**Who it is for**
- A drug company is sponsoring a museum show about allergies. An exhibition integrator will fit the piece into one gallery.
- The product is a two-armed robot sculpture that hangs in a free-standing frame. It drifts calmly, has a noisy "attack" when visitors come close, and settles when someone gives it a pill.
- Quantity: 1 a year.

**What it must do**
- Drift sideways over at least 1 m at 100 mm/s or more, quietly enough for soft tones to be heard.
- Turn at least 35° each way. Swing both arms at least 50° each way, at 200°/s or more.
- Sense visitors, show pictures, play sound and light up.
- Take pills of 6 to 10 mm at a height below 1.7 m, notice each one, and hold 0.25 kg. Staff empty it without tools.

**Site**
- Floor area 2.6 x 1.5 m including all movement; height 2.7 m.
- No fixings to floor, walls or ceiling.
- Way in: a 0.9 m door. No piece over 2.7 m or 15 kg; 50 kg in all.
- Indoors, 8 hours a day for three months.
- The gallery's cabinet supplies 12 V, 120 W at most, with two USB leads and one HDMI lead. All arrive at floor level behind the robot.

**Safety**
- The frame must not tip under 100 N at 1.5 m.
- The hanging body must survive a 220 N downward pull and a 50 N push at its shoulders.
- A stop button cuts all drives. They return only after a separate reset.

**Cost and maker**
- Parts and outside work: €6,000.
- The maker is a small exhibit workshop with wood, metal, plastics and electronics benches, and the usual suppliers for casting, moulding, machining, sheet work, printing and finishing.

## Design

**What the gallery asks of it**

The robot carries little: 0.25 kg of pills, and about 4.2 kg of body and carriage by first estimate. Visitors set the loads. A 50 N push at the shoulders exceeds the weight of body and carriage together, 41 N, and 100 N at 1.5 m tries to tip a frame that may not be bolted down.

**A frame that stands by its own weight**

Four posts stand 1,930 x 890 mm apart and reach 2,400 mm. A welded frame would not pass the door, so square and rectangular aluminium tubes bolt together on site. The longest rigid piece is a 2,382 mm post.

The frame, bridge and robot weigh about 16.2 kg. Standing on the posts alone, they would tip at 159 N x 0.464 m / 1.5 m = 49 N. I add a 9.53 mm steel plate of 10.7 kg under each end, with outer pads 615 mm from the middle. The plates reach out to the wires at the rear, which brings the whole weight about 53 mm back, so a push from the front tips the frame first: 369 x 0.562 / 1.5 = 138 N. Aluminium plates of the same size would give only about 90 N.

Gussets square the posts to the foot rails. Two steel wires cross at the back and one runs along each side, so the front stays open to visitors. The posts have 1.2 mm walls, so each M6 frame bolt through a post runs in a sleeve that limits how far the walls can be squeezed.

**Hanging without swinging**

Ropes are the obvious way to hang a body. At 41 N of weight, though, a 50 N push would swing it about 50°. I use a rigid 19.05 mm square spine instead, under a carriage that runs on a bridge.

One rail could not resist the push's roll of 50 N x 0.52 m = 26 N m. Two rails 110 mm apart, with the wheels and rollers on them 90 to 100 mm apart, turn it into forces of about 260 to 290 N. They are 25.4 mm tubes with 3 mm walls, 2 m long, joined by a solid block near each end of the travel. Under 220 N at mid-span they sag about 11 mm and their side rails another 5 to 6 mm. The posts' 1.2 mm wall would double the first figure. The highest stress I find under that pull is in a side rail with the carriage at the end of its travel: 88 N x 390 mm / 393 mm³ = 87 MPa at the bolt hole, against about 170 MPa proof stress. The robot's and bridge's own weight adds about 24 MPa.

**Driving the drift**

A toothed belt would need pulleys along the bridge, and the two 0.5 N m motors could pull with 2 x 0.5 / 0.02 = 50 N. I put a 40 mm rubber tyre on each motor instead. Rollers under the rear rail squeeze each tyre onto it with an estimated 24 N, so the drive slips at about 48 x 0.42 = 20 N. That is gentler on a visitor, and 5 kg at 0.5 m/s² needs only 2.5 N plus drag.

Two flanged acetal wheels guide the carriage on the front rail. Two more rollers stand 0.2 mm above the rear rail and take heavy loads off the motor shafts.

**Turning the body**

If the spine hung on a servo, a push would bend the servo's output. A 15 mm stainless shaft in two ball bearings carries the spine, and a 2 N m servo turns it through equal 36-tooth acetal gears. The bearings are 46 mm apart, so the 50 N push loads them with 564 and 614 N, against a static rating of about 1.2 kN. The shaft's weakest section is at the 5 mm pin hole: 18.4 N m / 143 mm³ = 129 MPa, against at least 190 MPa proof stress. Under the 220 N pull the shaft hangs on a 3 mm pin rated at 6.32 kN.

The 5 mm pin also meets two screws that limit the turn to 42° each way. A steel lanyard from the spine to the carriage backs up the shaft.

**Arms for the attack**

Each arm is 497 mm long: an aluminium angle, then a thin square tube with a lit acrylic tip that ends in a foam ball. Above the ball, 22 mm of the tip stays bare to shine. With the upper arm at 60° and the forearm level, the shoulder needs about 0.23 N m (90 g at 0.17 m and 24 g at 0.34 m). At 6 V a standard servo is rated at 0.6 and peaks at 1.8 N m. The elbow needs about 0.02 N m, and its micro servo is rated at 0.06. Industrial joints would add cost and weight for nothing. Without power the arms sink, so they need no brakes.

**Pills, pictures and sound**

A funnel with its rim at 1,456 mm and a 12.2 mm bore in its stem feeds a tube. Two crossed infrared beams watch for pills. The bulb below unscrews by hand. Broken glass could cut visitors or staff, so it is of clear PETG.

Flat bars and one angle bolted across the spine carry a 7 inch display, a small display, a loudspeaker, two fans and the ranging module. The electronics are bought boards, plus two purpose-made ones for fuses, relay and plugs.

**Making just one**

With one robot to pay for, moulds and castings are out. Most pieces are stock 6063 sections, sawn and drilled in jigs. Plates are laser-cut, and only the carriage's keeper plate and the shoulder brackets are bent. Shafts, wheels and rollers are turned. The elbow blocks, pill-gate clamp and flask cone are printed in PETG, because each combines odd seats that would take several metal pieces.

**Cables that follow two motions**

The supply leads plug in at the rear bottom rail, rise behind the wires and cross a bar. One hanging loop, 1.1 m of cable for a 0.74 m span, follows the travel. It ends on a boom behind the carriage. A second loop, 0.5 m for 0.38 m, follows the turn. One loop for both motions would hang in the body's sweep.

**Building and servicing**

The ends are built on their feet and joined by the long rails. Then the wires are tensioned and the bridge goes in. The carriage is assembled on the bench, set on the rails and locked by its lower rollers. The body is screwed together flat, gets its arms and is pushed onto the shaft, where two cap screws clamp it. Flask and cables come last. Most boards come off by their own screws; a servo first needs its arm or gear unscrewed.

**Check against the brief**

Space is met: 2,310 x 1,280 mm of floor and 2,400 mm high. The arms reach about 510 mm from the middle, past the front rails but inside the feet. A bare tip could hit a child's eye there, so each ends in a soft foam ball, 50 mm wide to stay out of an eye socket. Its blow at full speed has to be measured. The door and piece limits are met: the body is about 770 mm wide and the heaviest piece is 10.7 kg. No fixings are needed. Total mass is 37.6 kg by first estimate and may come nearer 42 kg; both are below 50 kg, and it is to be weighed. Tipping is met at about 138 N, pushed from the front.

Travel is met in length: 1,150 mm between switches. Its speed isn't shown: 60 rpm gives about 118 mm/s on the squeezed tyres, but load and the motor driver's voltage drop take some of that. If a trial gives less than 100 mm/s, faster gear motors must go in. Turn is met: the controller reverses at 40°. Arm swing is met at 60°; the servos are rated at 250°/s, and speed under load is to be tested. Quietness and three months' duty are to be tested.

Visitor sensing, pictures, sound and lights are provided. Pill size, height and tool-free emptying are met; detection and the 0.25 kg load are to be tested. Power is too close to call: I estimate 9.7 A, or 117 W, with every drive stalled, without the relay's coil or the loss in the supply lead. Both must be added before release, and the motor driver needs a current limit if the sum passes 120 W. The gallery's four leads have their sockets. The stop button drops the drive relay and only the reset pulls it in. It is a single relay, though, and nothing detects a welded contact, which would keep the drives on, so that need is missed. Two force-guided relays in series must replace it, wired so that the reset fails if either has stuck. I still have to choose relays that can switch the drives' 8.3 A, find them more room on the power board, and check that their coils and the supply lead's loss fit in the 3 W left of the 120 W.

The 220 N pull is met by calculation in the rails and shaft, with about 17 mm of sag; the carriage between them is to be tested. The 50 N push is met for strength in the shaft and bearings, but the carriage's plates, and the bridge, which may roll about 3°, are to be tested. At the end of the shoulder bar that push puts 50 x 0.195 = 9.8 N m on the turn stop, about what I estimate a pin and screws of 4 mm could bear. At 5 mm they have 1.25³ = 1.95 times the bending strength, and that is to be tested too. A cable grommet leaves the screws no room to move aside, so the thicker pin meets them at 42° instead of 45°. At the outer fan it would bend the bar. I accept that for a light silhouette, and staff must keep hands off it. Near the end of the travel an arm passes the front left post, where a finger needs 25 mm. Forearms 30 mm longer would leave only about 8 mm. These, foam balls included, leave about 8 + 28 = 36 mm, with some for sway, also to be tested.

Cost is not costed, so nothing yet shows that it keeps to €6,000; parts and outside work must be priced first. Stock sections, hobby servos, bought boards and the absence of tooling serve it.

The model that follows doesn't have the two force-guided relays yet. They must be worked out and fitted before I can release it for building.

design.py (build123d, millimetres) builds the pieces and their assembly, and ends with product, the parts list, where each made piece names the folder of its shop programs. Its other words: bodies: what moves as one, the first standing still; joins: how the copies of a body hold; joints: a tree, each at 0 in the pose drawn; stops: copies that meet at the end of a range; couples: gears, screws, belts and cables; cables: drawn only; order: each copy with the way it comes from, and how far; show: about six seconds of the product at work; carries: the load of its use; yearly: how many are made in a year; spec: the ratings, loads, sizes and flows of such a product; drives: what moves each axis; tools: tool points with their payload. Part 1 of 4:

FILE: design.py
"""The allergy robot: a two-armed sculpture that hangs from a carriage on a bridge in a four-post frame."""

import math
from collections import defaultdict
from typing import NamedTuple

from build123d import *


RIGHT, BACK, UP = Vector(1, 0, 0), Vector(0, 1, 0), Vector(0, 0, 1)
LEFT, FRONT, DOWN = -RIGHT, -BACK, -UP
SIDES = (-1, 1)
ABOVE, BELOW = (Align.CENTER, Align.CENTER, Align.MIN), (Align.CENTER, Align.CENTER, Align.MAX)

# ---- Stock and standard parts; sections are the nearest inch sizes
POST, RAIL, TUBE, SMALL, STRIP, THIN = 38.1, 25.4, 19.05, 15.875, 12.7, 9.525
WALL, FLAT, SHEET, PLATE, PCB = 1.5, 3, 1.9, 4.76, 1.6  # thicknesses
BEND_R, EDGE, SEAT_LEAD = 2, 0.4, 0.3
CLEAR = {2: 2.4, 2.5: 2.9, 3: 3.4, 4: 4.5, 6: 6.6}  # ISO 273 clearance holes
CLOSE = {3: 3.1, 5: 5.1}  # holes in which the screw also locates
PITCH = {2: 0.4, 3: 0.5, 4: 0.7, 5: 0.8, 6: 1}
HEAD = {2: (4, 1.6), 2.2: (4.2, 1.8), 2.5: (4.5, 2.5), 3: (5.6, 2.4), 4: (7, 4), 5: (8.5, 5), 6: (10, 6)}  # diameter, height
KEY = {2.5: 2, 3: 2.5, 4: 3, 5: 4, 6: 5}
NUT = {2: (4, 1.6, 1.6), 2.5: (5, 2, 2), 3: (5.5, 2.4, 4), 4: (7, 3.2, 5),
       5: (8, 4.7, 4.7), 6: (10, 5.2, 7)}  # across flats, hexagon, whole height
WASHER = {3: (3.2, 7, 0.5), 4: (4.3, 9, 0.8), 5: (5.3, 10, 1), 6: (6.4, 18, 1.6)}  # bore, outside, thickness; M6 is ISO 7093, for the thin tubes
SPACER_BORE = {2: 2.2, 2.5: 2.7, 3: 3.2, 4: 4.3}
INSERT = (3, 4, 4)  # thread, outside, length
# A sleeve keeps each M6 bolt of the frame from crushing its tubes; it lies level, and is pushed in up to the far wall
CRUSH_D, CRUSH_WALL, CRUSH_HOLE, CRUSH_SHORT = THIN, 1.6, 9.6, 0.4
HEAD_WAY = {4: 7.5, 6: 11}  # holes that let a screw's head through to bear on a tube's far wall
GROMMET = {4: (2.5, 6.5, 1.2), 12: (8, 16, 2), 16: (12, 21, 2)}  # by hole: bore, flange and its thickness
LONGEST_PAN, M3_CAP = 35, (5.5, 3)
PIN_D, PIN_L = 3, 24

# ---- Frame; x = 0 is its middle
POST_X, POST_Y, FRAME_WALL = 965, 445, 1.2
FRAME_H, PLUG_H = 2400, 5  # frame's height
FOOT_HALF, FOOT_IN, FOOT_OUT, FOOT_T, FOOT_BOLT_Y, FOOT_EDGE, FOOT_R = 640, 55, 40, 9.53, 380, 25, 15
WING_Y, GRIP_Y, GRIP_SIZE, PAD_D, PAD_H = 300, 130, (100, 32), 30, 3
FOOT_H = PAD_H + FOOT_T
BACKING_T, BACKING_L = 6.35, 80  # a bar under each foot screw spreads the wires' prying to the foot rail's upright walls
END_RAIL_H, END_BOLTS, GUSSET_REACH, GUSSET_EDGE = 50.8, 28, 220, 15  # bottom rails, top rails and gussets
RAIL_Z = (FOOT_H + END_RAIL_H / 2, 2360)
OUT_X, OUT_Y, OVERHANG = POST_X + POST / 2, POST_Y + POST / 2, 19
CROSS_BAR_Z = 2019
TRACK_Z, TRACK_Y, TRACK_L, TRACK_WALL = 1890, 55, 2000, 3
TRACK_MID, TRACK_GAP = TRACK_Z - RAIL / 2, 2 * TRACK_Y - RAIL
TRACK_SCREWS = [(-832, 4), (-508, -6), (30, -7), (628, 0)]  # on the front track's face: x, and height over its middle
# A block between the tracks at each end of the travel keeps one from bending up while the other bends down
RUNG_X, RUNG_W, RUNG_H, RUNG_BOLTS, RUNG_THREAD = 714, 38.1, 19.05, 20, 16
RUNG_Z = TRACK_Z - RAIL + RUNG_H / 2
SIDE_RAIL_X, SIDE_RAIL_Z = OUT_X + SMALL / 2, TRACK_Z + SMALL / 2
HEAD_RAIL_X = OUT_X + TUBE / 2
FOOT_RAIL_X = HEAD_RAIL_X + SHEET
HEAD_REACH, FOOT_REACH, LONG_REACH = (POST + rail - FRAME_WALL for rail in (TUBE, SHEET + TUBE, RAIL))  # of the sleeves
# The wires end on the feet, behind and outside the posts, where no pose of the arms reaches them
GUY_Z, BRACE_FOOT, GUY_FOOT = 1945, (1065, FOOT_HALF - FOOT_EDGE), (1130, POST_Y)
EYE_D, EYE_WIRE, EYE_RISE, EYE_SHANK = 17, 5, 13, {"Short eye bolt": 10, "Eye bolt": 50, "Long eye bolt": 75}
BUCKLE_L, HOOK_R, HOOK_WIRE = 110, 7, 3.8  # turnbuckles
BUCKLE_GAP = HOOK_R + (EYE_D - EYE_WIRE - HOOK_WIRE) / 2
REED_X, REED_Y, REED_PITCH, REED_SIZE = (-740, 0, 740), 62.5, 13, (23, 14, 6)
CLIP_X, CLIP_BASE, CLIP_EYE, CLIP_TAIL = (-656, -235, -41, 534), (13, 13, 1.5), 3, 18
STOP_FACE, STOP_END, STOP_BOLTS, STOP_Y, STOP_MID = 707, 786, (763, 777), 51, 44
BUMPER_D, BUMPER_H = 10, 3
SOCKET_MID, SOCKET_PITCH, SOCKET_RISE, SOCKET_D = -108, 36, 50, 20  # socket plate
SOCKET_PLATE, SOCKET_BOLTS = (150, 70), 120
ESTOP_Z, ESTOP_BOLTS, ESTOP_SIZE, BUTTON_PITCH = 1200, 82, (68, 106, 53), 44  # stop and reset buttons

# ---- Carriage; from here on x counts from the spine, which stands at SPINE_X
SPINE_X = 224
GUIDE_X, GUIDE_D, TREAD_D, GROOVE_W, GUIDE_W, GUIDE_BORE = (-218, 158), 50, 44, 26.4, 32.4, 16
WHEEL_BEARING, WHEEL_RING = (6, 19, 6), 10.2  # 626 bearings
WHEEL_SEAT = WHEEL_BEARING[1] - 0.05
AXLE_GAP, SLEEVE_D = 2, 9
AXLE_Z = TRACK_Z + TREAD_D / 2
AXLE_Y = -TRACK_Y + GUIDE_W / 2 + AXLE_GAP + STRIP / 2
AXLE_BOLTS, DECK_GAP = (-99, -63, -27, 95), 4
AXLE_SPACER_D = 10  # wide seats keep the axle bar from rocking on its one row of bolts
DECK_Z = AXLE_Z + STRIP / 2 + DECK_GAP
DECK_TOP, DECK_HALF, DECK_BACK = DECK_Z + PLATE, 142, 35.5
MAGNET_X, MAGNET_Y, MAGNET_D, MAGNET_H, EAR_W = 165, 66, 15, 8, 22  # each stands over its end switch 25 before the stop
DRIVE_X, TYRE_D, RIM_D, TYRE_W, TYRE_Y, HUB_D, HUB_L = 82, 40, 25, 8, 43, 16, 7
HUB_Y = TYRE_Y + TYRE_W
TYRE_GIVE = 1.2  # the rear keepers squeeze each 40 Shore A tyre onto the track with 24 N
DRIVE_Z = TRACK_Z + TYRE_D / 2 - TYRE_GIVE
# 37 mm gear motor: six M3 on a 31 mm circle, 6 mm D shaft off centre
MOTOR_D, MOTOR_GEARS, MOTOR_CAN, MOTOR_L, MOTOR_OFF, MOTOR_RING = 37, 24, 34.5, 54.8, 7, 31
MOTOR_SHAFT, MOTOR_FLAT, MOTOR_SHAFT_L, MOTOR_TAGS = 6, 5.5, 21, 11
MOTOR_HOLES = [(MOTOR_RING / 2 * math.cos(math.radians(a)), MOTOR_RING / 2 * math.sin(math.radians(a)) - MOTOR_OFF) for a in (30, 150, 210, 330)]
MOUNT_L, MOUNT_H, MOUNT_BOLTS, MOUNT_Y = 44, 44.45, 28, 27
PILLAR_X, PILLAR_Y, PILLAR_L = 55, 19, 40  # pillars
PILLARS = [(s * PILLAR_X, -s * PILLAR_Y) for s in SIDES]
PILOTS, PILOT_D, PILOT_L, PILOT_THREAD = [(s * PILLAR_X, s * PILLAR_Y) for s in SIDES], 5.5, 2.5, 13  # these two put the turn bearings in line
PILOT_FIT = PILOT_D - 0.02
KEEPER_TOP, KEEPER_W, KEEPER_H = DECK_Z - PILLAR_L, 76, 32  # keeper plate
KEEPER_T, KEEPER_R, KEEPER_TAB, KEEPER_RELIEF, KEEPER_GAP, ACCESS_D = 3.04, 3.2, 22, 4, 0.8, 21
ROLLER_X, ROLLER_D, ROLLER_L, ROLLER_PIN, ROLLER_STUD = 66, 12, 11.6, (6, 12), (5, 9.5)  # keeper rollers
ROLLER_BORE, HUB_BORE = ROLLER_PIN[0] + 0.1, MOTOR_SHAFT + 0.03
ROLLER_Z = {-1: TRACK_Z - RAIL - KEEPER_GAP - ROLLER_D / 2, 1: TRACK_Z - RAIL - ROLLER_D / 2}  # the front ones stand clear, the rear ones run
# Two more rollers over the rear track take all that exceeds 31 N a tyre, so no push reaches the motors' shafts
CARRIER_X, CARRIER_TAB, CARRIER_H, CARRIER_GAP = 18, 60, 25, 0.2
CARRIER_Z = TRACK_Z + CARRIER_GAP + ROLLER_D / 2
# The boom holds the supply loop behind all that the torso sweeps as it turns
BOOM_X, BOOM_SPAN, BOOM_BOLTS, BOOM_TIES = -26, (20, 335), (28, 66), (322, 198)
WAY_X, WAY_D, LOOM_AT, LOOM_D = 27, 16, (-42, 26), 12  # the cables' two ways through the carriage
TRAVEL = STOP_FACE - BUMPER_H - DRIVE_X - MOUNT_L / 2


class Servo(NamedTuple):
    """A hobby servo: its ears stand on z = 0, its output points to +z, its longer end to -x."""
    length: float
    width: float
    ears: float
    hole_x: float
    hole_y: float
    hole: float
    up: float
    down: float
    axis: float
    boss: float
    boss_h: float
    spline: float
    spline_h: float
    screw: float
    horn_top: float

    @property
    def mid(self):
        return self.axis - self.length / 2

    @property
    def spline_top(self):
        return self.up + self.boss_h + self.spline_h

    @property
    def teeth(self):
        return round(self.spline * 4.3)

    @property
    def holes(self):
        return sorted({(self.mid + a * self.hole_x / 2, b * self.hole_y / 2) for a in SIDES for b in SIDES})


SERVO = Servo(40.4, 20, 54.5, 49.5, 10, 4.4, 10, 26.7, 10.1, 13, 1.6, 5.9, 3.8, 3, 18.5)
MICRO = Servo(22.8, 12.2, 32.3, 27.8, 0, 2.4, 6.8, 15.9, 6.1, 11.6, 4, 4.8, 3, 2, 15.3)
EAR_T, WINDOW_PLAY, LEAD_UP = 2.5, 0.6, 4
HORN_D, HORN_T, HORN_RING, HORN_EYE, LEVER_L = 20, 2.5, 14, 6.5, 25  # disc horn: four M3 on a 14 mm circle
HORN_HOLES = [(a * HORN_RING / 8 ** 0.5, b * HORN_RING / 8 ** 0.5) for a in SIDES for b in SIDES]

# ---- Body turn: bearings and gears
TURN_BEARING, TURN_RING, TURN_FLANGE, TURN_BALLS = (15, 24, 5), 17.9, (26, 1.1), (21, 2)  # F6802
JOURNAL, TURN_SEAT = TURN_BEARING[0] + 0.01, TURN_BEARING[1] - 0.01  # pressed: the lower inner ring, the upper outer ring
SLIDE_JOURNAL, SLIDE_SEAT = TURN_BEARING[0] - 0.02, TURN_BEARING[1] + 0.02  # the other two rings slide on, so no press goes through the balls
END_FLOAT = 0.6  # over the lower bearing's flange; the weight hangs on the upper one
MODULE, TEETH, GEAR_W, BACKLASH, GEAR_HUB = 1, 36, 13, 0.12, (25, 10)
GEAR_X = -MODULE * TEETH
GEAR_Z = DECK_TOP + EAR_T - SERVO.horn_top - GEAR_W
GEAR_PIN_Z = GEAR_Z - GEAR_HUB[1] / 2
CAP_Z, CAP_D, CAP_H, CAP_PIN, CAP_NOSE, NOSE_D = DECK_TOP + TURN_FLANGE[1], 25, 18, 10, 1, 17.5
TURN_SWING, STOP_PIN_D, STOP_PIN_L, TURN_STOP_R = 42, 5, 35, 20
TURN_STOP_ANGLE = math.radians(TURN_SWING) + math.asin((STOP_PIN_D + 5) / 2 / TURN_STOP_R)
TURN_STOP = (TURN_STOP_R * math.sin(TURN_STOP_ANGLE), TURN_STOP_R * math.cos(TURN_STOP_ANGLE))  # two M5 12.9 screws that the gear's long pin meets
SPINE_TOP, PLUG_D, PLUG_L, PLUG_BOLTS = 1817, 15.9, 40, (10, 30)
COLLAR_D, COLLAR_L, COLLAR_RINGS, RING_W, NECK_D = 25, 31, (4, 11, 18, 25), 2, 20
SHAFT_SEAT, SHAFT_END = KEEPER_TOP - KEEPER_T - TURN_FLANGE[1] - END_FLOAT - SPINE_TOP, CAP_Z + CAP_H - SPINE_TOP

# ---- Torso
FACE = -TUBE / 2  # the spine's front, on which the cross bars lie
BAR_FACE, CHEST = FACE - FLAT, FACE - TUBE
DEEP_FACE = FACE - THIN  # of the two bars that carry the large display
TOP_BAR, TOP_Z, TOP_EDGE = 11.112, 1713, 4
BOARD_Z, MID_Z, LOW_Z, YOKE_Z = 1702, 1598, 1522, 1365.5
YOKE_X, YOKE_L = -22, 346
STERNUM_X, STERNUM_GAP, LOW_GAP = -16.5, 16, 9.5
STERNUM_BOLTS = [(STERNUM_X - 4, TOP_Z), (STERNUM_X + 4, TOP_Z), (STERNUM_X, MID_Z), (STERNUM_X, LOW_Z)]
STERNUM_FOOT = [(STERNUM_X - 4, YOKE_Z), (STERNUM_X + 4, YOKE_Z)]
STERNUM_SPARES = [(STERNUM_X, 1641), (STERNUM_X - 4, 1577), (STERNUM_X - 4, 1465), (STERNUM_X + 4, 1465)]  # spare fixing screws
UPRIGHT_X, UPRIGHT_GAP, UPRIGHT_Z = -65, 50, (YOKE_Z, LOW_Z, BOARD_Z)
FAN, FAN_T, FAN_PITCH, FAN_BORE, FAN_HUB, FAN_BLADES, FAN_STRUT = 70, 15, 61.5, 67, 25, 9, 2.4
OUTER_FAN, INNER_FAN = (-411, TOP_Z - FAN_PITCH / 2), (UPRIGHT_X, 1609)
STRAP_Z = INNER_FAN[1] - FAN_PITCH / 2
SPEAKER_X, SPEAKER_SIZE, SPEAKER_HOLES = 293, (58, 130), (48, TOP_Z - MID_Z)
SPEAKER_Z, SPEAKER_BOLT_X = (TOP_Z + MID_Z) / 2, SPEAKER_X - SPEAKER_HOLES[0] / 2
BEZEL_X, BEZEL_Z, BEZEL_HOLES, BEZEL_T, BEZEL_GAP = -172, 1613, (108, 184), 2, 15
LCD_RISE, LCD_SIZE, LCD_LIT, LCD_HOLES, LCD_FEET = 4, (100, 165, 6), (86, 154), (84, 148), 8.5
TFT_X, TFT_Z, TFT_SIZE, TFT_LIT, TFT_HOLES, TFT_FEET = 158, 1594, (118, 70, 6), (95, 55), 90, 9
LCD_BOARD, TFT_BOARD, TFT_FEET_AT = (98, 110, 2.5), (76, 60, 2.5), [(s * TFT_HOLES / 2, MID_Z - TFT_Z) for s in SIDES]
LCD_PORTS, PORT_RISE = {"power": (23, 9), "video": (-11, 16), "audio": (-36, 7)}, 5.5
MEGA_AT, MEGA_SIZE, MEGA_GAP = (82, 1608.7), (101.6, 53.3), 8
UNO_SIZE, UNO_GAP, USB_AT = (68.6, 53.3), 5, 38.1
UNO_HOLES = [(13.97, 2.54), (15.24, 50.8), (66.04, 7.62), (66.04, 35.56)]  # the Arduino hole pattern
MEGA_HOLES = [*UNO_HOLES, (90.17, 50.8), (96.52, 2.54)]
UNO_AT = (UNO_HOLES[2][0], 1582)
MEGA_BOLTS = [(MEGA_AT[0] - y, MEGA_AT[1] + x) for x, y in MEGA_HOLES[4:]]
UNO_BOLTS = [UNO_AT[1] - y for x, y in UNO_HOLES[2:]]
SONAR_X, SONAR_Z, SONAR_SIZE, SONAR_HOLES, SONAR_BOLTS = 109, 1684, (45, 20), [(-20.5, -8), (20.5, 8)], 24
STALK_X, STALK_L, STALK_LEAN, LAMP_L, LAMP_LEAN = 172, 100, 20, 74, 32
DISC_X, DISC_Z, DISC_D, DISC_BOLTS = 51, 1477, 90, (0, -37)
STANDOFF, STUD_L, STUD_SOCKET = 5, 6, 4  # under boards, the disc and the inner fan
# Modules behind the large display: middle on the display plate, size, screws
CONVERTER_AT, CONVERTER_SIZE, CONVERTER_HOLES = [(-27, 36), (27, 36)], (51, 60), [(-22, -26.5), (22, 26.5)]
DRIVER_AT, DRIVER_SIZE, DRIVER_HOLES = (-25, -35), (43, 43), [(-18.5, -18.5), (18.5, 18.5)]
AMP_AT, AMP_SIZE, AMP_HOLES = (26, -35), (35, 45), [(-14, 19), (14, -19)]
# The two made boards behind the Uno and the disc, with the middles of their sockets
CARD_X, CARD_SIZE, CARD_HOLES, POWER_Z, SIGNAL_Z, TRAY_BOLTS = 40, (58, 62), (50, 54), 1481, 1549, (1460, LOW_Z)
POWER_PLUGS = {"supply": (-13, -24), "logic": (4, -25), "amplifier": (15, -25), "stop": (-22, 2), "outer fan": (22, 8), "inner fan": (22, 17),
               "servos": (-9, 24), "motors": (9, 24)}
SIGNAL_PLUGS = {"supply": (12, -24), "turn": (-20, -10), "right shoulder": (-10, -10), "right elbow": (0, -10), "left shoulder": (10, -10),
                "left elbow": (20, -10), "mega": (0, 5), "uno": (0, 13), "lamp": (-21, 13), "right tip": (-15, 27), "left tip": (-5, 27),
                "gate LED": (5, 27), "gate sensor": (15, 27)}

# ---- Funnel and flask
FLASK_X, FLASK_Y, HANGER_X, HANGER_SPAN = -86, FACE + SMALL / 2, -108, (1205, 1403)
HANGER_BOLTS = [(s * 4, s * 6) for s in SIDES]  # across the corners of its lap on the shoulder bar
# The bulb unscrews from the cone to be emptied: GPI 43-400 neck, 6 threads an inch
BULB_Z, BULB_D, BULB_WALL, BULB_MOUTH, BULB_TOP = 1050, 100, 1.5, 39.6, 56
THREAD_D, THREAD_LEAD, THREAD_CREST, THREAD_Z, THREAD_PLAY = 42, 25.4 / 6, 0.6, 48.5, 0.3
CONE_D, CONE_FOOT, CONE_SEAT, CONE_TOP, VENT_D, VENT_Z = 80, 31.5, 64, 77, 3.5, 38
NECK_TOP, NECK_WALL = 1417, 1
FUNNEL_D, FUNNEL_H, FUNNEL_STEM, FUNNEL_WALL = 65, 39, (13.6, 25), 0.7  # for the pills that are handed out, of 6 to 10 mm; 12 at most
GATE_Z, GATE_SPAN, GATE_H, GATE_T, GATE_SLIT, GATE_BOLTS = 1219.5, (-42, 24), 22, 14.5, 1.2, (HANGER_X - FLASK_X, 16)
# Two crossed beams as (way to the LED, height), which no pill of 6 x 2.5 or more slips past
GATE_BEAMS, GATE_SEAT = [((FRONT + RIGHT).normalized(), 6), ((FRONT + LEFT).normalized(), -6)], 14
BEAM_D, BEAM_WINDOW = 3.3, 4.5  # a screw in the clamp's back enters the neck's wall: it carries the flask and keeps these in line

# ---- Arms; "out" counts from the middle of the shoulder bar
ARM_Y, SHOULDER_Z, UPPER_ARM, FOREARM = FACE - TUBE / 2, 1290, 305, 172  # the forearm to the end of its acrylic; the foam ball reaches 20 further
ELBOW_Z = SHOULDER_Z - UPPER_ARM
SHOULDER_SWING, ELBOW_SWING, ELBOW_BENT = 60, 70, {"left": 0, "right": -9}
SHOULDER_OUT, ELBOW_OUT, ARM_T, YOKE_GAP = 170.5, 178, 2, 15
ARM_OUT = SHOULDER_OUT + SERVO.horn_top + ARM_T
FOREARM_OUT = ELBOW_OUT - MICRO.horn_top - THIN / 2
CRADLE_TOP, CRADLE_FOOT, CRADLE_HALF = YOKE_Z - TUBE / 2 - YOKE_GAP - SHOULDER_Z, 26, 19.5
CRADLE_ROOF, CRADLE_LIP, CRADLE_SIDE, CRADLE_BOLTS = 28, 15, 38, (10.5, 21.5)
HOLDER_TOP, HOLDER_FOOT, HOLDER_W, HOLDER_T, TONGUE_W, TONGUE_BOLTS = 26, 15, 18, 20, 12, (33, 43)
ARM_HEAD, ARM_NOTCH = 12, 39
FOREARM_HEAD, FOREARM_WALL, WIRE_HOLE, WIRE_HOLE_D = 32, 1, 32, 4  # wall and wire hole
LEAD_SLOT, LEAD_SLOT_Z = 5, -9.6
TIP_D, TIP_L, SPIGOT_D, SPIGOT_L = 10, 60, 7.2, 10
BALL_D, BALL_BORE = 50, 30  # the foam ball on each tip
WRIST_UP, WRIST_DOWN, WRIST_WALL = 14, 8, 0.6  # the heat-shrink sleeve, over the forearm and over the tip
LED_WELL, LED_SEAT = (4, SPIGOT_L + WRIST_DOWN), (3.1, 4.5)  # the LED's lens stands in the bare part of the rod
TIE_W, TIE_T = 2.5, 1


# ---- Sawn bars: each runs along its own z from 0, with the section's w along x and h along y
class Drilled(NamedTuple):
    """A hole in a bar: its place along the bar, its size, its place across, and its axis; with a side (1 or -1), in that wall only."""
    at: float
    d: float = CLEAR[3]
    across: float = 0
    along: str = "X"
    side: int = 0
    tapped: bool = False


class Bar(NamedTuple):
    section: dict
    start: float
    end: float
    holes: list

    @property
    def length(self):
        return self.end - self.start


def box(w, h=None, wall=WALL):
    return {"type": "box", "w": w, "h": h or w, "wall": wall, "r": 0.4}


def flat(h, w=FLAT):
    return {"type": "rect", "w": w, "h": h}


def angle(w, h, wall):
    return {"type": "angle", "w": w, "h": h, "wall": wall}


def stepped(at, d, wide, side, across=0, along="X"):
    """A screw's hole through a tube, opened up in the wall on one side."""
    return Drilled(at, CLEAR[d], across, along), Drilled(at, wide, across, along, side)


POST_HOLES = [*(Drilled(z, CRUSH_HOLE, along="Y") for z in RAIL_Z), *(Drilled(z + s * END_BOLTS / 2, CRUSH_HOLE) for z in RAIL_Z for s in SIDES),
              Drilled(RAIL_Z[0] + GUSSET_REACH, CRUSH_HOLE), Drilled(SIDE_RAIL_Z, CRUSH_HOLE)]
REAR_POST = Bar(box(POST, wall=FRAME_WALL), FOOT_H, FRAME_H - PLUG_H, [*POST_HOLES, Drilled(CROSS_BAR_Z, CRUSH_HOLE, along="Y")])
FRONT_POST = REAR_POST._replace(holes=[*POST_HOLES, Drilled(GUY_Z, CRUSH_HOLE, along="Y")])
BUTTON_POST = REAR_POST._replace(holes=[*FRONT_POST.holes,
                                        *(hole for s in SIDES for hole in stepped(ESTOP_Z + s * ESTOP_BOLTS / 2, 4, HEAD_WAY[4], 1, along="Y"))])
LONG_RAIL = Bar(box(RAIL, wall=FRAME_WALL), -POST_X - OVERHANG, POST_X + OVERHANG,
                [hole for s in SIDES for hole in stepped(s * POST_X, 6, CRUSH_HOLE, 1)])
SOCKET_RAIL = LONG_RAIL._replace(holes=[*LONG_RAIL.holes,
                                        *(hole for s in SIDES for hole in stepped(SOCKET_MID + s * SOCKET_BOLTS / 2, 4, HEAD_WAY[4], 1))])
END_RAIL = Bar(box(TUBE, END_RAIL_H, FRAME_WALL), -POST_Y - OVERHANG, POST_Y + OVERHANG,
               [hole for a in SIDES for b in SIDES for hole in stepped(a * POST_Y, 6, CRUSH_HOLE, -1, b * END_BOLTS / 2)])
FOOT_RAIL = END_RAIL._replace(holes=[*END_RAIL.holes, *(hole for s in SIDES for hole in stepped(s * (POST_Y - GUSSET_REACH), 6, HEAD_WAY[6], 1)),
                                     *(hole for s in SIDES for hole in stepped(s * FOOT_BOLT_Y, 6, HEAD_WAY[6], -1, along="Y"))])
BACKING_BAR = Bar(flat(BACKING_T, SMALL), -BACKING_L / 2, BACKING_L / 2, [Drilled(0, CLEAR[6], along="Y")])
SIDE_RAIL = END_RAIL._replace(section=box(SMALL, wall=2.5),
                              holes=[*(Drilled(s * POST_Y, CLEAR[6]) for s in SIDES),
                                     *(Drilled(s * TRACK_Y, CLEAR[4], along="Y") for s in SIDES)])
RUNG_BOLT_X = [a * RUNG_X + b * RUNG_BOLTS / 2 for a in SIDES for b in SIDES]
TRACK = Bar(box(RAIL, wall=TRACK_WALL), -TRACK_L / 2, TRACK_L / 2,
            [*(Drilled(s * SIDE_RAIL_X, CLEAR[4], along="Y") for s in SIDES), *(Drilled(x, CLEAR[6], TRACK_MID - RUNG_Z) for x in RUNG_BOLT_X)])
FRONT_TRACK = TRACK._replace(holes=[*TRACK.holes, *(Drilled(x, 3, -z, side=1, tapped=True) for x, z in TRACK_SCREWS)])
REAR_TRACK = TRACK._replace(holes=[*TRACK.holes, *(Drilled(x + s * REED_PITCH / 2, CLEAR[3], TRACK_Y - REED_Y, "Y") for x in REED_X for s in SIDES),
                                   *(Drilled(s * x, CLEAR[4], TRACK_Y - STOP_Y, "Y") for x in STOP_BOLTS for s in SIDES)])
RUNG = Bar(flat(RUNG_H, RUNG_W), 0, TRACK_GAP, [])
STOP_BLOCK = Bar(flat(STRIP, RAIL), STOP_FACE, STOP_END, [Drilled(x, CLEAR[4], STOP_MID - STOP_Y, "Y") for x in STOP_BOLTS])
BOOM = Bar(box(STRIP), *BOOM_SPAN, [Drilled(y) for y in BOOM_BOLTS])
AXLE_BAR = Bar(flat(STRIP, STRIP), GUIDE_X[0] - 10, GUIDE_X[1] + 10,
               [*(Drilled(x, 6.2) for x in GUIDE_X), *(Drilled(x, along="Y") for x in AXLE_BOLTS)])
MOUNT_DROP = DECK_TOP + FLAT - DRIVE_Z
MOTOR_MOUNT = Bar(angle(TUBE, MOUNT_H, FLAT), -MOUNT_L / 2, MOUNT_L / 2,
                  [Drilled(0, 12.3, MOUNT_DROP), *(Drilled(x, across=MOUNT_DROP - y) for x, y in MOTOR_HOLES),
                   *(Drilled(s * MOUNT_BOLTS / 2, across=DECK_BACK + FLAT - MOUNT_Y, along="Y") for s in SIDES)])
YOKE_FOOT = YOKE_Z - 9.5
SPINE = Bar(box(TUBE), YOKE_FOOT, SPINE_TOP,
            [*(Drilled(z) for z in (YOKE_Z, *TRAY_BOLTS, *UNO_BOLTS, MID_Z, BOARD_Z, TOP_Z)),
             *(Drilled(SPINE_TOP - z, along="Y") for z in PLUG_BOLTS)])
STERNUM = Bar(flat(TUBE), YOKE_FOOT, TOP_Z + 7, [Drilled(z, across=x - STERNUM_X) for x, z in STERNUM_BOLTS + STERNUM_FOOT + STERNUM_SPARES])
FAN_BOLT_X = OUTER_FAN[0] + FAN_PITCH / 2
EQUIPMENT_BAR = Bar(angle(TOP_BAR, TOP_BAR, FLAT), FAN_BOLT_X - 6, SPEAKER_BOLT_X + 5,
                    [Drilled(x, across=TOP_BAR - TOP_EDGE) for x in (FAN_BOLT_X, *(x for x, z in STERNUM_BOLTS[:2]), 0, SPEAKER_BOLT_X)])
BEZEL_BOLTS = [(BEZEL_X + a * BEZEL_HOLES[0] / 2, BEZEL_Z + b * BEZEL_HOLES[1] / 2) for b in SIDES for a in SIDES]
BOARD_BAR = Bar(flat(STRIP, THIN), -233, 218,
                [*(Drilled(x, across=BOARD_Z - z) for x, z in BEZEL_BOLTS[2:]), *(Drilled(x, CLEAR[2.5], BOARD_Z - z) for x, z in MEGA_BOLTS),
                 *(Drilled(x) for x in (UPRIGHT_X, 0, SONAR_X - SONAR_BOLTS / 2, SONAR_X + SONAR_BOLTS / 2, TFT_X, STALK_X))])
MID_BAR = Bar(flat(THIN), -25, SPEAKER_BOLT_X + 5,
              [Drilled(x) for x in (STERNUM_X, 0, TFT_X - TFT_HOLES / 2, TFT_X, TFT_X + TFT_HOLES / 2, SPEAKER_BOLT_X)])
LOW_BAR = Bar(flat(THIN, THIN), BOARD_BAR.start, 28,  # its run behind the large display
              [*(Drilled(x, across=LOW_Z - z) for x, z in BEZEL_BOLTS[:2]), *(Drilled(x) for x in (UPRIGHT_X, STERNUM_X, 0))])
YOKE = Bar(box(TUBE), YOKE_X - YOKE_L / 2, YOKE_X + YOKE_L / 2,
           [*(Drilled(x) for x in (UPRIGHT_X, *(x for x, z in STERNUM_FOOT), 0, DISC_X)),
            *(Drilled(HANGER_X + x, CLOSE[3], -z) for x, z in HANGER_BOLTS),
            *(Drilled(YOKE_X + s * (SHOULDER_OUT - z), CLEAR[4], along="Y") for s in SIDES for z in CRADLE_BOLTS)])
UPRIGHT = Bar(flat(RAIL), YOKE_FOOT, BOARD_Z + 6, [Drilled(z) for z in (*UPRIGHT_Z, STRAP_Z)])
FAN_STRAP = Bar(flat(THIN), -38, 38, [Drilled(k * FAN_PITCH / 2) for k in (-1, 0, 1)])
TFT_HANGER = Bar(flat(STRIP), MID_Z - 6, BOARD_Z + 6, [Drilled(MID_Z), Drilled(BOARD_Z)])
BEZEL_STILE = Bar(flat(SMALL, BEZEL_T), -BEZEL_HOLES[1] / 2 - 8, BEZEL_HOLES[1] / 2 + 8, [Drilled(s * BEZEL_HOLES[1] / 2) for s in SIDES])
BEZEL_RAIL = Bar(flat(SMALL, BEZEL_T), -BEZEL_HOLES[0] / 2 - 8, BEZEL_HOLES[0] / 2 + 8, [Drilled(s * BEZEL_HOLES[0] / 2) for s in SIDES])
STALK = Bar(flat(THIN), -5, STALK_L + 5, [Drilled(0), Drilled(STALK_L)])
DISC_STEM = Bar(flat(TUBE), YOKE_FOOT, DISC_Z + 10, [Drilled(YOKE_Z), *(Drilled(DISC_Z + z) for z in DISC_BOLTS)])
FLASK_HANGER = Bar(box(SMALL), *HANGER_SPAN, [Drilled(GATE_Z), *(Drilled(YOKE_Z + z, CLOSE[3], x) for x, z in HANGER_BOLTS)])
FLASK_NECK = Bar({"type": "tube", "d": SMALL, "wall": NECK_WALL}, BULB_Z + CONE_SEAT, NECK_TOP,
                 [Drilled(GATE_Z + z, BEAM_WINDOW, along=along) for (_, z), along in zip(GATE_BEAMS, "XY")])
NECK_KEY = Plane((0, 0, GATE_Z - FLASK_NECK.start), z_dir=(-1, 1, 0)).offset(SMALL / 2)
ARM_BAR = Bar(angle(TUBE, TUBE, ARM_T), ELBOW_Z + HOLDER_TOP, SHOULDER_Z + ARM_HEAD,
              [Drilled(SHOULDER_Z, HORN_EYE, TUBE / 2), *(Drilled(SHOULDER_Z + a, across=TUBE / 2 + b) for a, b in HORN_HOLES),
               *(Drilled(ELBOW_Z + z, across=TUBE / 2) for z in TONGUE_BOLTS)])
WRIST_Z = ELBOW_Z - FOREARM + TIP_L
FOREARM_BAR = Bar(box(THIN, wall=FOREARM_WALL), WRIST_Z, ELBOW_Z + FOREARM_HEAD,
                  [*(Drilled(z, CLEAR[2]) for z in (ELBOW_Z, ELBOW_Z + LEVER_L)), Drilled(WRIST_Z + WIRE_HOLE, WIRE_HOLE_D, side=1)])


# ---- Sketches and features that several pieces share
def section_of(bar):
    """The stock section of a bar. An angle has its corner on the axis."""
    s = bar.section
    with BuildSketch() as section:
        if s["type"] == "tube":
            Circle(s["d"] / 2)
            Circle(s["d"] / 2 - s["wall"], mode=Mode.SUBTRACT)
        elif s["type"] == "angle":
            Rectangle(s["w"], s["wall"], align=Align.MIN)
            Rectangle(s["wall"], s["h"], align=Align.MIN)
        elif s["type"] == "box":
            RectangleRounded(s["w"], s["h"], s["r"])
            Rectangle(s["w"] - 2 * s["wall"], s["h"] - 2 * s["wall"], mode=Mode.SUBTRACT)
        else:
            Rectangle(s["w"], s["h"])
    return section.sketch


def sawn(bar):
    """A length of stock section with its cross holes."""
    with BuildPart() as piece:
        extrude(section_of(bar), amount=bar.length, dir=UP)
        for hole in bar.holes:
            z = hole.at - bar.start
            at, axis = ((0, hole.across, z), RIGHT) if hole.along == "X" else ((hole.across, 0, z), BACK)
            with Locations(Plane(at, UP, axis * (hole.side or 1))):
                if hole.side:
                    Cylinder(hole.d / 2, bar.section["h"], align=ABOVE, mode=Mode.SUBTRACT)
                else:
                    Hole(hole.d / 2)
    return piece.part


def half_section(points):
    """The half section of a round piece, from (radius, z) corners."""
    with BuildSketch(Plane.XZ) as half:
        with BuildLine():
            Polyline(*points, close=True)
        make_face()
    return half.sketch


def tapped_hole(d, thread):
    """A blind tapped hole, down from z = 0; the drill goes three pitches deeper."""
    core, deep = (d - PITCH[d]) / 2, thread + 3 * PITCH[d]
    with BuildPart(mode=Mode.PRIVATE) as hole:
        revolve(half_section([(0, 0), (d / 2, 0), (d / 2, -thread), (core, -thread), (core, -deep), (0, -deep - 0.6 * core)]), Axis.Z)
    return hole.part


def u_section(plane, left, right, left_leg, right_leg, sheet=SHEET, radius=BEND_R):
    """The section of sheet bent up at both ends; left and right are its outer faces."""
    with BuildSketch(plane) as section:
        with Locations((left, 0)):
            Rectangle(right - left, max(left_leg, right_leg), align=Align.MIN)
        fillet(section.vertices().group_by(Axis.Y)[0], radius + sheet)
        with Locations((left + sheet, sheet)):
            RectangleRounded(right - left - 2 * sheet, 2 * max(left_leg, right_leg), radius, align=Align.MIN, mode=Mode.SUBTRACT)
        with Locations((left, left_leg), (right, right_leg)):
            Rectangle(4 * sheet, max(left_leg, right_leg), align=(Align.CENTER, Align.MIN), mode=Mode.SUBTRACT)
    return section.sketch


def gear_outline():
    """Involute teeth of 20 degrees, with a tooth on +x."""
    pitch = MODULE * TEETH / 2
    base, root, tip = pitch * math.cos(math.radians(20)), pitch - 1.25 * MODULE, pitch + MODULE

    def flank(r, tooth, side):
        roll, at_pitch = math.acos(base / max(r, base)), math.radians(20)
        half = (math.pi * MODULE / 2 - BACKLASH) / (2 * pitch) + math.tan(at_pitch) - at_pitch - math.tan(roll) + roll
        turn = 2 * math.pi * tooth / TEETH + side * half
        return r * math.cos(turn), r * math.sin(turn)

    with BuildSketch() as outline:
        with BuildLine():
            for k in range(TEETH):
                for side in SIDES:
                    Line(flank(root, k, side), flank(base, k, side))
                    ThreePointArc(*(flank(r, k, side) for r in (base, pitch, tip)))
                ThreePointArc(flank(tip, k, -1), flank(tip, k, 0), flank(tip, k, 1))
                ThreePointArc(flank(root, k, 1), flank(root, k + 0.5, 0), flank(root, k + 1, -1))
        make_face()
    return outline.sketch


def grid(pitch):
    return [(a * pitch[0] / 2, b * pitch[1] / 2) for a in SIDES for b in SIDES]


# ---- Frame
def make_rear_post():
    return sawn(REAR_POST)


def make_front_post():
    return sawn(FRONT_POST)


def make_button_post():
    return sawn(BUTTON_POST)


def make_long_rail():
    return sawn(LONG_RAIL)


def make_socket_rail():
    return sawn(SOCKET_RAIL)


def make_head_rail():
    return sawn(END_RAIL)


def make_foot_rail():
    return sawn(FOOT_RAIL)


def make_backing_bar():
    return sawn(BACKING_BAR)


def make_side_rail():
    return sawn(SIDE_RAIL)


def make_front_track():
    return sawn(FRONT_TRACK)


def make_rear_track():
    return sawn(REAR_TRACK)


def make_stop_block():
    return sawn(STOP_BLOCK)


def make_sleeve(reach):
    return make_ring(CRUSH_D - 2 * CRUSH_WALL, CRUSH_D, reach - CRUSH_SHORT)


def make_bridge_rung():
    hole = tapped_hole(6, RUNG_THREAD)
    with BuildPart() as rung:
        extrude(section_of(RUNG), amount=RUNG.length, dir=UP)
        with Locations(Pos(0, 0, RUNG.length), Rot(180, 0, 0)), GridLocations(RUNG_BOLTS, 0, 2, 1):
            add(hole, mode=Mode.SUBTRACT)
    return rung.part


FOOT_TAPS = [*((0, s * FOOT_BOLT_Y) for s in SIDES), *((x - FOOT_RAIL_X, y) for x, y in (GUY_FOOT, BRACE_FOOT))]


def foot_outline():
    """A foot, with x counted outward from its rail: a wing for the two wires, and two slots to carry it by."""
    (guy_x, guy_y), (brace_x, _) = FOOT_TAPS[2:]
    with BuildSketch() as outline:
        Polygon((-FOOT_IN, -FOOT_HALF), (FOOT_OUT, -FOOT_HALF), (FOOT_OUT, WING_Y), *((guy_x + FOOT_EDGE, guy_y + s * FOOT_EDGE) for s in SIDES),
                (brace_x + FOOT_EDGE, FOOT_HALF), (-FOOT_IN, FOOT_HALF), align=None)
        fillet(outline.vertices(), FOOT_R)
        with GridLocations(0, 2 * GRIP_Y, 1, 2):
            SlotOverall(*GRIP_SIZE, rotation=90, mode=Mode.SUBTRACT)
    return outline.sketch


def make_foot_plate():
    with BuildPart() as foot:
        extrude(foot_outline(), amount=FOOT_T, dir=UP)
        with Locations(*FOOT_TAPS):
            Hole(6 / 2)
    return foot.part


def make_gusset():
    """Holds a post square to its foot rail both ways; the origin is where their middles cross."""
    far, low = GUSSET_REACH + GUSSET_EDGE, END_RAIL_H / 2 - 1
    with BuildPart() as gusset:
        with BuildSketch() as outline:
            Polygon((-POST / 2, -low), (far, -low), (far, low), (POST / 2, far), (-POST / 2, far), align=None)
            fillet(outline.vertices(), 4)
        extrude(amount=SHEET)
        with Locations((GUSSET_REACH, 0), (0, GUSSET_REACH)):
            Hole(CLEAR[6] / 2)
        with GridLocations(0, END_BOLTS, 1, 2):
            Hole(CRUSH_HOLE / 2)
    return gusset.part


def make_socket_plate():
    with BuildPart() as plate:
        with BuildSketch():
            RectangleRounded(*SOCKET_PLATE, 5, align=(Align.CENTER, Align.MIN))
        extrude(amount=SHEET)
        with Locations(*[(s * SOCKET_BOLTS / 2, RAIL / 2) for s in SIDES]):
            Hole(CLEAR[4] / 2)
        with Locations((0, SOCKET_RISE)), GridLocations(SOCKET_PITCH, 0, 4, 1):
            Hole(SOCKET_D / 2 + 0.15)  # GX20 panel hole
    return plate.part


# ---- Carriage
def make_axle_bar():
    return sawn(AXLE_BAR)


def make_motor_mount():
    return sawn(MOTOR_MOUNT)


def make_cable_boom():
    return sawn(BOOM)


def make_pilot_pillar():
    hole = tapped_hole(4, PILOT_THREAD)
    with BuildPart() as pillar:
        Cylinder(THIN / 2, PILLAR_L)
        Cylinder(PILOT_FIT / 2, PILLAR_L + 2 * PILOT_L)
        rims = pillar.edges().filter_by(GeomType.CIRCLE).group_by(Axis.Z)
        chamfer(rims[0] + rims[-1], SEAT_LEAD)
        with Locations(*[Plane((0, 0, s * (PILLAR_L / 2 + PILOT_L)), z_dir=UP * s) for s in SIDES]):
            add(hole, mode=Mode.SUBTRACT)
    return pillar.part


TURN_STOPS = [(s * TURN_STOP[0], TURN_STOP[1]) for s in SIDES]
KEEPER_FLAT, KEEPER_Z = KEEPER_W - 2 * (KEEPER_R + KEEPER_T), KEEPER_TOP - KEEPER_T
KEEPER_SEATS = {b: [Vector(a * ROLLER_X, b * KEEPER_W / 2, ROLLER_Z[b]) for a in SIDES] for b in SIDES}
CARRIER_SEATS = [Vector(s * CARRIER_X, KEEPER_W / 2, CARRIER_Z) for s in SIDES]
ROLLER_HOLES = [Plane(seat + DOWN * KEEPER_Z, z_dir=BACK * seat.Y) for seat in KEEPER_SEATS[-1] + KEEPER_SEATS[1] + CARRIER_SEATS]


def keeper_outline():
    """The keeper plate between its tabs, with the cables' ways and a hole through which a driver reaches the servo's gear."""
    with BuildSketch() as outline:
        RectangleRounded(2 * (ROLLER_X - KEEPER_RELIEF) - KEEPER_TAB, KEEPER_W, 3)
        Rectangle(CARRIER_TAB + 2 * KEEPER_RELIEF, KEEPER_W, align=(Align.CENTER, Align.MIN), mode=Mode.SUBTRACT)
        Rectangle(2 * ROLLER_X + KEEPER_TAB, KEEPER_FLAT)
        for at, d in (((WAY_X, 0), WAY_D), (LOOM_AT, LOOM_D), ((GEAR_X, 0), ACCESS_D)):
            with Locations(at):
                Circle(d / 2, mode=Mode.SUBTRACT)
    return outline.sketch


def make_keeper_plate():
    """Carries the lower turn bearing, a roller on each of four tabs that are bent down, and two on a tab that is bent up."""
    rear_tab = u_section(Plane.YZ, -KEEPER_W / 2, KEEPER_W / 2, CARRIER_H, CARRIER_H, KEEPER_T, KEEPER_R)
    with BuildPart() as plate:
        extrude(rear_tab, amount=CARRIER_TAB / 2, both=True)
        split(bisect_by=Plane((0, KEEPER_FLAT / 2 - 1, 0), z_dir=BACK))
        extrude(keeper_outline(), amount=KEEPER_T, dir=UP)
        for s in SIDES:
            tabs = Plane((s * ROLLER_X, 0, KEEPER_T), FRONT, RIGHT)
            extrude(u_section(tabs, -KEEPER_W / 2, KEEPER_W / 2, KEEPER_H, KEEPER_H, KEEPER_T, KEEPER_R), amount=KEEPER_TAB / 2, both=True)
        with Locations((0, 0, 0)), Locations(Rot(180, 0, 0)):
            CounterSinkHole(SLIDE_SEAT / 2, SLIDE_SEAT / 2 + SEAT_LEAD, counter_sink_angle=90)
        with Locations(*PILLARS):
            Hole(CLEAR[4] / 2)
        with Locations(*TURN_STOPS):
            Hole(CLOSE[5] / 2)
        with Locations(*PILOTS):
            Hole(PILOT_D / 2)
        with Locations(*ROLLER_HOLES):
            Hole(CLOSE[5] / 2, 2 * KEEPER_T)
    return plate.part


DECK_TAPS = [*((GEAR_X + x, y) for x, y in SERVO.holes), *((a * DRIVE_X + b * MOUNT_BOLTS / 2, MOUNT_Y) for a in SIDES for b in SIDES)]
DECK_HOLES = [*((x, AXLE_Y, CLEAR[3]) for x in AXLE_BOLTS), *((BOOM_X, y, CLEAR[3]) for y in BOOM_BOLTS), *((x, y, CLEAR[4]) for x, y in PILLARS)]


def deck_outline():
    """The carriage plate, with ears for the two magnets and the boom, the servo's window and the cables' ways."""
    front, side = AXLE_Y - STRIP / 2, DECK_HALF - EAR_W / 2
    with BuildSketch() as outline:
        with Locations((0, front)):
            Rectangle(2 * DECK_HALF, DECK_BACK - front, align=(Align.CENTER, Align.MIN))
        with Locations(*[(x, front) for x in (-side, BOOM_X, side)]):
            Rectangle(EAR_W, MAGNET_Y + EAR_W / 2 - front, align=(Align.CENTER, Align.MIN))
        with Locations(*[(s * (side + MAGNET_X) / 2, MAGNET_Y) for s in SIDES]):
            Rectangle(MAGNET_X - side + EAR_W, EAR_W)
        fillet(outline.vertices(), 4)
        with Locations((GEAR_X + SERVO.mid, 0)):
            Rectangle(SERVO.length + WINDOW_PLAY, SERVO.width + WINDOW_PLAY, mode=Mode.SUBTRACT)
        with Locations((WAY_X, 0)):
            Circle(WAY_D / 2, mode=Mode.SUBTRACT)
        with Locations(LOOM_AT):
            Circle(LOOM_D / 2, mode=Mode.SUBTRACT)
    return outline.sketch


def make_carriage_plate():
    with BuildPart() as plate:
        extrude(deck_outline(), amount=PLATE, dir=UP)
        with Locations((0, 0, PLATE)):
            CounterSinkHole(TURN_SEAT / 2, TURN_SEAT / 2 + SEAT_LEAD, counter_sink_angle=90)
        with Locations(*DECK_TAPS):
            Hole(3 / 2)
        with Locations(*PILOTS):
            Hole(PILOT_D / 2)
        for x, y, d in DECK_HOLES:
            with Locations((x, y)):
                Hole(d / 2)
    return plate.part


def make_guide_wheel():
    depth = WHEEL_BEARING[2]
    with BuildPart() as wheel:
        Cylinder(GUIDE_D / 2, GUIDE_W)
        Hole(GUIDE_BORE / 2)
        with Locations(*[(0, 0, s * (GUIDE_W - depth) / 2) for s in SIDES]):
            Cylinder(WHEEL_SEAT / 2, depth, mode=Mode.SUBTRACT)
        rims = wheel.edges().filter_by(GeomType.CIRCLE).group_by(Axis.Z)
        chamfer(rims[0] + rims[-1], EDGE)
        with BuildSketch(Plane.XZ), Locations((TREAD_D / 2, 0)):
            Rectangle(GUIDE_D, GROOVE_W, align=(Align.MIN, Align.CENTER))
        revolve(axis=Axis.Z, mode=Mode.SUBTRACT)
    return wheel.part


SLEEVE_L, SLEEVE_BORE = GUIDE_W - 2 * WHEEL_BEARING[2], 6.2


def make_ring(bore, outside, length):
    with BuildPart() as ring:
        Cylinder(outside / 2, length, align=ABOVE)
        Hole(bore / 2)
    return ring.part


def make_axle_sleeve():
    return make_ring(SLEEVE_BORE, SLEEVE_D, SLEEVE_L)


def make_axle_washer():
    return make_ring(SLEEVE_BORE, SLEEVE_D, AXLE_GAP)


def make_keeper_roller():
    return make_ring(ROLLER_BORE, ROLLER_D, ROLLER_L)


def make_tyre():
    return make_ring(RIM_D + 0.1, TYRE_D, TYRE_W)


def make_drive_wheel():
    with BuildPart() as wheel:
        Cylinder(HUB_D / 2, HUB_L, align=ABOVE)
        Cylinder(RIM_D / 2, TYRE_W, align=BELOW)
        Hole(HUB_BORE / 2)
        rims = wheel.edges().filter_by(GeomType.CIRCLE).group_by(Axis.Z)
        chamfer(rims[0] + rims[-1], EDGE)
        with Locations(Location((0, 0, HUB_L / 2), (0, 90, 0))):
            Cylinder(3 / 2, HUB_D, align=ABOVE, mode=Mode.SUBTRACT)  # M3 set screw
    return wheel.part


# ---- Body turn
RING_DEPTH = 2
SHAFT_HOLES = [*((-z, CLOSE[3], "X") for z in PLUG_BOLTS), (GEAR_PIN_Z - SPINE_TOP, STOP_PIN_D, "Y"), (CAP_Z + CAP_PIN - SPINE_TOP, PIN_D, "Y")]
JOURNAL_TOP = SHAFT_SEAT + TURN_BEARING[2]
SHAFT_STEPS = [(SLIDE_JOURNAL / 2 - EDGE, SHAFT_END), (SLIDE_JOURNAL / 2, SHAFT_END - EDGE), (SLIDE_JOURNAL / 2, JOURNAL_TOP + 1),
               (JOURNAL / 2, JOURNAL_TOP), (JOURNAL / 2, SHAFT_SEAT), (NOSE_D / 2, SHAFT_SEAT), (NOSE_D / 2, SHAFT_SEAT - 1.5),
               (NECK_D / 2, SHAFT_SEAT - 1.5), (NECK_D / 2, COLLAR_L), (COLLAR_D / 2, COLLAR_L), (COLLAR_D / 2, 0)]
PLUG_STEPS = [(PLUG_D / 2 - 1, -PLUG_L), (PLUG_D / 2, 1 - PLUG_L), (PLUG_D / 2, 0)]


def make_turn_shaft():
    with BuildPart() as shaft:
        revolve(half_section([(0, -PLUG_L), *PLUG_STEPS, *SHAFT_STEPS[::-1], (0, SHAFT_END)]), Axis.Z)
        with BuildSketch(Plane.XZ), Locations(*[(COLLAR_D / 2 - RING_DEPTH, z) for z in COLLAR_RINGS]):
            Rectangle(2 * RING_DEPTH, RING_W, align=Align.MIN)
        revolve(axis=Axis.Z, mode=Mode.SUBTRACT)
        for z, d, along in SHAFT_HOLES:
            with Locations(Location((0, 0, z), (0, 90, 0) if along == "X" else (90, 0, 0))):
                Hole(d / 2)
    return shaft.part


SLIP_BORE = TURN_BEARING[0] + 0.03


def make_shaft_collar():
    with BuildPart() as collar:
        Cylinder(NOSE_D / 2, CAP_NOSE, align=ABOVE)  # bears on the inner ring only
        with Locations((0, 0, CAP_NOSE)):
            Cylinder(CAP_D / 2, CAP_H - CAP_NOSE, align=ABOVE)
        Hole(SLIP_BORE / 2)
        chamfer(collar.edges().filter_by(GeomType.CIRCLE).group_by(Axis.Z)[0].sort_by(SortBy.RADIUS)[0], EDGE)
        with Locations(Location((0, 0, CAP_PIN), (90, 0, 0))):
            Hole(PIN_D / 2)
    return collar.part

def make_shaft_gear():
    with BuildPart() as gear:
        extrude(gear_outline(), amount=GEAR_W, dir=UP)
        Cylinder(GEAR_HUB[0] / 2, GEAR_HUB[1], align=BELOW)
        Hole(SLIP_BORE / 2)
        chamfer(gear.edges().group_by(Axis.Z)[0], EDGE)
        with Locations(Location((0, 0, -GEAR_HUB[1] / 2), (90, 0, 0))):
            Hole(STOP_PIN_D / 2)
    return gear.part


def make_servo_gear():
    with BuildPart() as gear:
        extrude(gear_outline(), amount=GEAR_W, dir=UP)
        Hole(HORN_EYE / 2)
        with Locations(*HORN_HOLES):
            Hole(CLEAR[3] / 2)
    return gear.part


# ---- Torso
def make_spine():
    return sawn(SPINE)


def make_front_spine():
    return sawn(STERNUM)


def make_equipment_bar():
    return sawn(EQUIPMENT_BAR)


def make_board_bar():
    return sawn(BOARD_BAR)


def make_middle_bar():
    return sawn(MID_BAR)


def make_low_bar():
    return sawn(LOW_BAR)


def make_shoulder_bar():
    return sawn(YOKE)


def make_rear_upright():
    return sawn(UPRIGHT)


def make_fan_strap():
    return sawn(FAN_STRAP)


def make_display_hanger():
    return sawn(TFT_HANGER)


def make_bezel_stile():
    return sawn(BEZEL_STILE)


def make_bezel_rail():
    return sawn(BEZEL_RAIL)


def make_stalk():
    return sawn(STALK)


def make_disc_stem():
    return sawn(DISC_STEM)


def make_name_disc():
    with BuildPart() as disc:
        Cylinder(DISC_D / 2, SHEET, align=ABOVE)
        with Locations(*[(0, z) for z in DISC_BOLTS]):
            Hole(CLEAR[3] / 2)
    return disc.part


MODULES = [*(("Converter", at, CONVERTER_HOLES) for at in CONVERTER_AT), ("Motor driver", DRIVER_AT, DRIVER_HOLES), ("Amplifier", AMP_AT, AMP_HOLES)]


def make_display_plate():
    with BuildPart() as plate:
        with BuildSketch():
            RectangleRounded(BEZEL_RAIL.length - 2, BEZEL_STILE.length - 2, 3)
            with Locations((0, -81)):
                SlotOverall(92, 7, mode=Mode.SUBTRACT)  # vent under the display
        extrude(amount=SHEET)
        with Locations(*grid(BEZEL_HOLES), *[(x, y + LCD_RISE) for x, y in grid(LCD_HOLES)],
                       *[(at[0] + x, at[1] + y) for _, at, holes in MODULES for x, y in holes]):
            Hole(CLEAR[3] / 2)
    return plate.part


def make_board_tray():
    with BuildPart() as tray:
        with BuildSketch(), Locations((TUBE / 2, -CARD_SIZE[1] / 2 - 1)):
            RectangleRounded(TUBE / 2 + CARD_X + CARD_SIZE[0] / 2 + 1, SIGNAL_Z - POWER_Z + CARD_SIZE[1] + 2, 4, align=(Align.MAX, Align.MIN))
        extrude(amount=SHEET)
        with Locations(*[(0, z - POWER_Z) for z in (*TRAY_BOLTS, *UNO_BOLTS)],
                       *[(x - CARD_X, y + z - POWER_Z) for z in (POWER_Z, SIGNAL_Z) for x, y in grid(CARD_HOLES)]):
            Hole(CLEAR[3] / 2)
    return tray.part


def make_sonar_plate():
    with BuildPart() as plate:
        with BuildSketch(), Locations((0, -12)):
            RectangleRounded(SONAR_SIZE[0] + 4, BOARD_Z - SONAR_Z + 18, 3, align=(Align.CENTER, Align.MIN))
        extrude(amount=SHEET)
        with Locations(*SONAR_HOLES):
            Hole(CLEAR[2] / 2)
        with Locations(*[(s * SONAR_BOLTS / 2, BOARD_Z - SONAR_Z) for s in SIDES]):
            Hole(CLEAR[3] / 2)
    return plate.part


def make_card(size, holes, hole=3.2, align=Align.CENTER):
    with BuildPart() as card:
        with BuildSketch():
            Rectangle(*size, align=align)
        extrude(amount=PCB)
        with Locations(*holes):
            Hole(hole / 2)
    return card.part


def make_power_board():
    return make_card(CARD_SIZE, grid(CARD_HOLES))


def make_signal_board():
    return make_card(CARD_SIZE, grid(CARD_HOLES))


# ---- Flask
def make_flask_hanger():
    return sawn(FLASK_HANGER)


def make_flask_neck():
    with BuildPart() as neck:
        add(sawn(FLASK_NECK))
        with Locations(NECK_KEY):
            Hole(CLOSE[3] / 2, 3 * NECK_WALL)
    return neck.part


def thread_turn(play=0.0):
    """One turn of the bulb's thread, with flanks of 45 degrees; with play, of the groove on whose lower flank it hangs."""
    root, crest = BULB_MOUTH / 2 - 0.2, THREAD_D / 2 + play
    low, high = THREAD_Z - THREAD_CREST / 2 + 0.9 * play, THREAD_Z + THREAD_CREST / 2 + play
    with BuildPart(mode=Mode.PRIVATE) as turn:
        with BuildLine() as path:
            Helix(THREAD_LEAD, THREAD_LEAD, root, center=(0, 0, THREAD_Z))
        sweep(half_section([(root, low - crest + root), (crest, low), (crest, high), (root, high + crest - root)]), path.line, is_frenet=True)
    return turn.part


def make_flask_cone():
    """Joins the neck to the bulb, whose centre is the origin."""
    neck, mouth, groove = SMALL / 2 + 0.15, BULB_MOUTH / 2 + THREAD_PLAY, thread_turn(THREAD_PLAY)
    with BuildPart() as cone:
        revolve(half_section([(mouth, CONE_FOOT), (CONE_D / 2, CONE_FOOT), (neck + 1.2, CONE_TOP), (neck + EDGE, CONE_TOP), (neck, CONE_TOP - EDGE),
                              (neck, CONE_SEAT), (neck - 0.3, CONE_SEAT), (neck - 1.1, CONE_SEAT - 1), (neck - 1.1, CONE_SEAT - 2),
                              (mouth - 2, BULB_TOP), (mouth, BULB_TOP)]), Axis.Z)
        with Locations(*[Location((0, 0, (0.125 - k) * THREAD_LEAD), 45) for k in range(3)]):  # an eighth of a turn to spare
            add(groove, mode=Mode.SUBTRACT)
        Sphere(BULB_D / 2 + 0.4, mode=Mode.SUBTRACT)
        with Locations(Plane((0, 0, VENT_Z), z_dir=FRONT)):
            Cylinder(VENT_D / 2, CONE_D, align=ABOVE, mode=Mode.SUBTRACT)
    return cone.part


def make_gate_clamp():
    """A slit collar that holds the flask's neck to the hanger, with the two light beams across it."""
    with BuildPart() as clamp:
        with BuildSketch():
            with Locations((GATE_SPAN[0], 0)):
                RectangleRounded(GATE_SPAN[1] - GATE_SPAN[0], 2 * GATE_T, 2, align=(Align.MIN, Align.CENTER))
            Circle(SMALL / 2 + 0.05, mode=Mode.SUBTRACT)
            with Locations((-SMALL / 2 - 3, 0)):
                Rectangle(2 * GATE_SPAN[1], GATE_SLIT, align=(Align.MIN, Align.CENTER), mode=Mode.SUBTRACT)
            with Locations((HANGER_X - FLASK_X, 0)):
                Rectangle(SMALL + 0.5, SMALL + 0.5, mode=Mode.SUBTRACT)
        extrude(amount=GATE_H / 2, both=True)
        with Locations(*[Location((x, 0, 0), (90, 0, 0)) for x in GATE_BOLTS]):
            Hole(CLEAR[3] / 2)
        with Locations(Plane((0, GATE_T, 0), z_dir=BACK)):
            CounterBoreHole(CLEAR[3] / 2, INSERT[1] / 2, INSERT[2] + 1, GATE_T)
        for way, z in GATE_BEAMS:
            with Locations(Plane((0, 0, z), z_dir=way)):
                Hole(BEAM_D / 2)
            with Locations(*[Plane(way * s * GATE_SEAT + UP * z, z_dir=way * s) for s in SIDES]):
                Cylinder(4.4 / 2, GATE_T, align=ABOVE, mode=Mode.SUBTRACT)
    return clamp.part


# ---- Arms
def make_shoulder_bracket():
    """The servo's axis is z; x points up to the shoulder bar."""
    with BuildPart() as bracket:
        extrude(u_section(Plane.XZ, -CRADLE_FOOT, CRADLE_TOP, CRADLE_LIP, CRADLE_ROOF), amount=CRADLE_HALF - SHEET - BEND_R, both=True)
        extrude(u_section(Plane.YZ.offset(-SERVO.mid), -CRADLE_HALF, CRADLE_HALF, CRADLE_LIP, CRADLE_LIP), amount=CRADLE_SIDE / 2, both=True)
        with Locations((-SERVO.mid, 0)):
            Box(SERVO.length + WINDOW_PLAY, SERVO.width + WINDOW_PLAY, 4 * SHEET, mode=Mode.SUBTRACT)
        with Locations(*[(-x, y) for x, y in SERVO.holes]):
            Hole(CLEAR[3] / 2)
        with Locations(*[Location((CRADLE_TOP, 0, z), (0, 90, 0)) for z in CRADLE_BOLTS]):
            Hole(CLEAR[4] / 2, 2 * SHEET)
    return bracket.part


def make_left_upper_arm():
    with BuildPart() as arm:
        add(sawn(ARM_BAR))
        with Locations((ARM_T, 0, ARM_BAR.length - ARM_NOTCH)):  # the front leg makes way for the servo
            Box(TUBE, TUBE, ARM_NOTCH, align=Align.MIN, mode=Mode.SUBTRACT)
    return arm.part
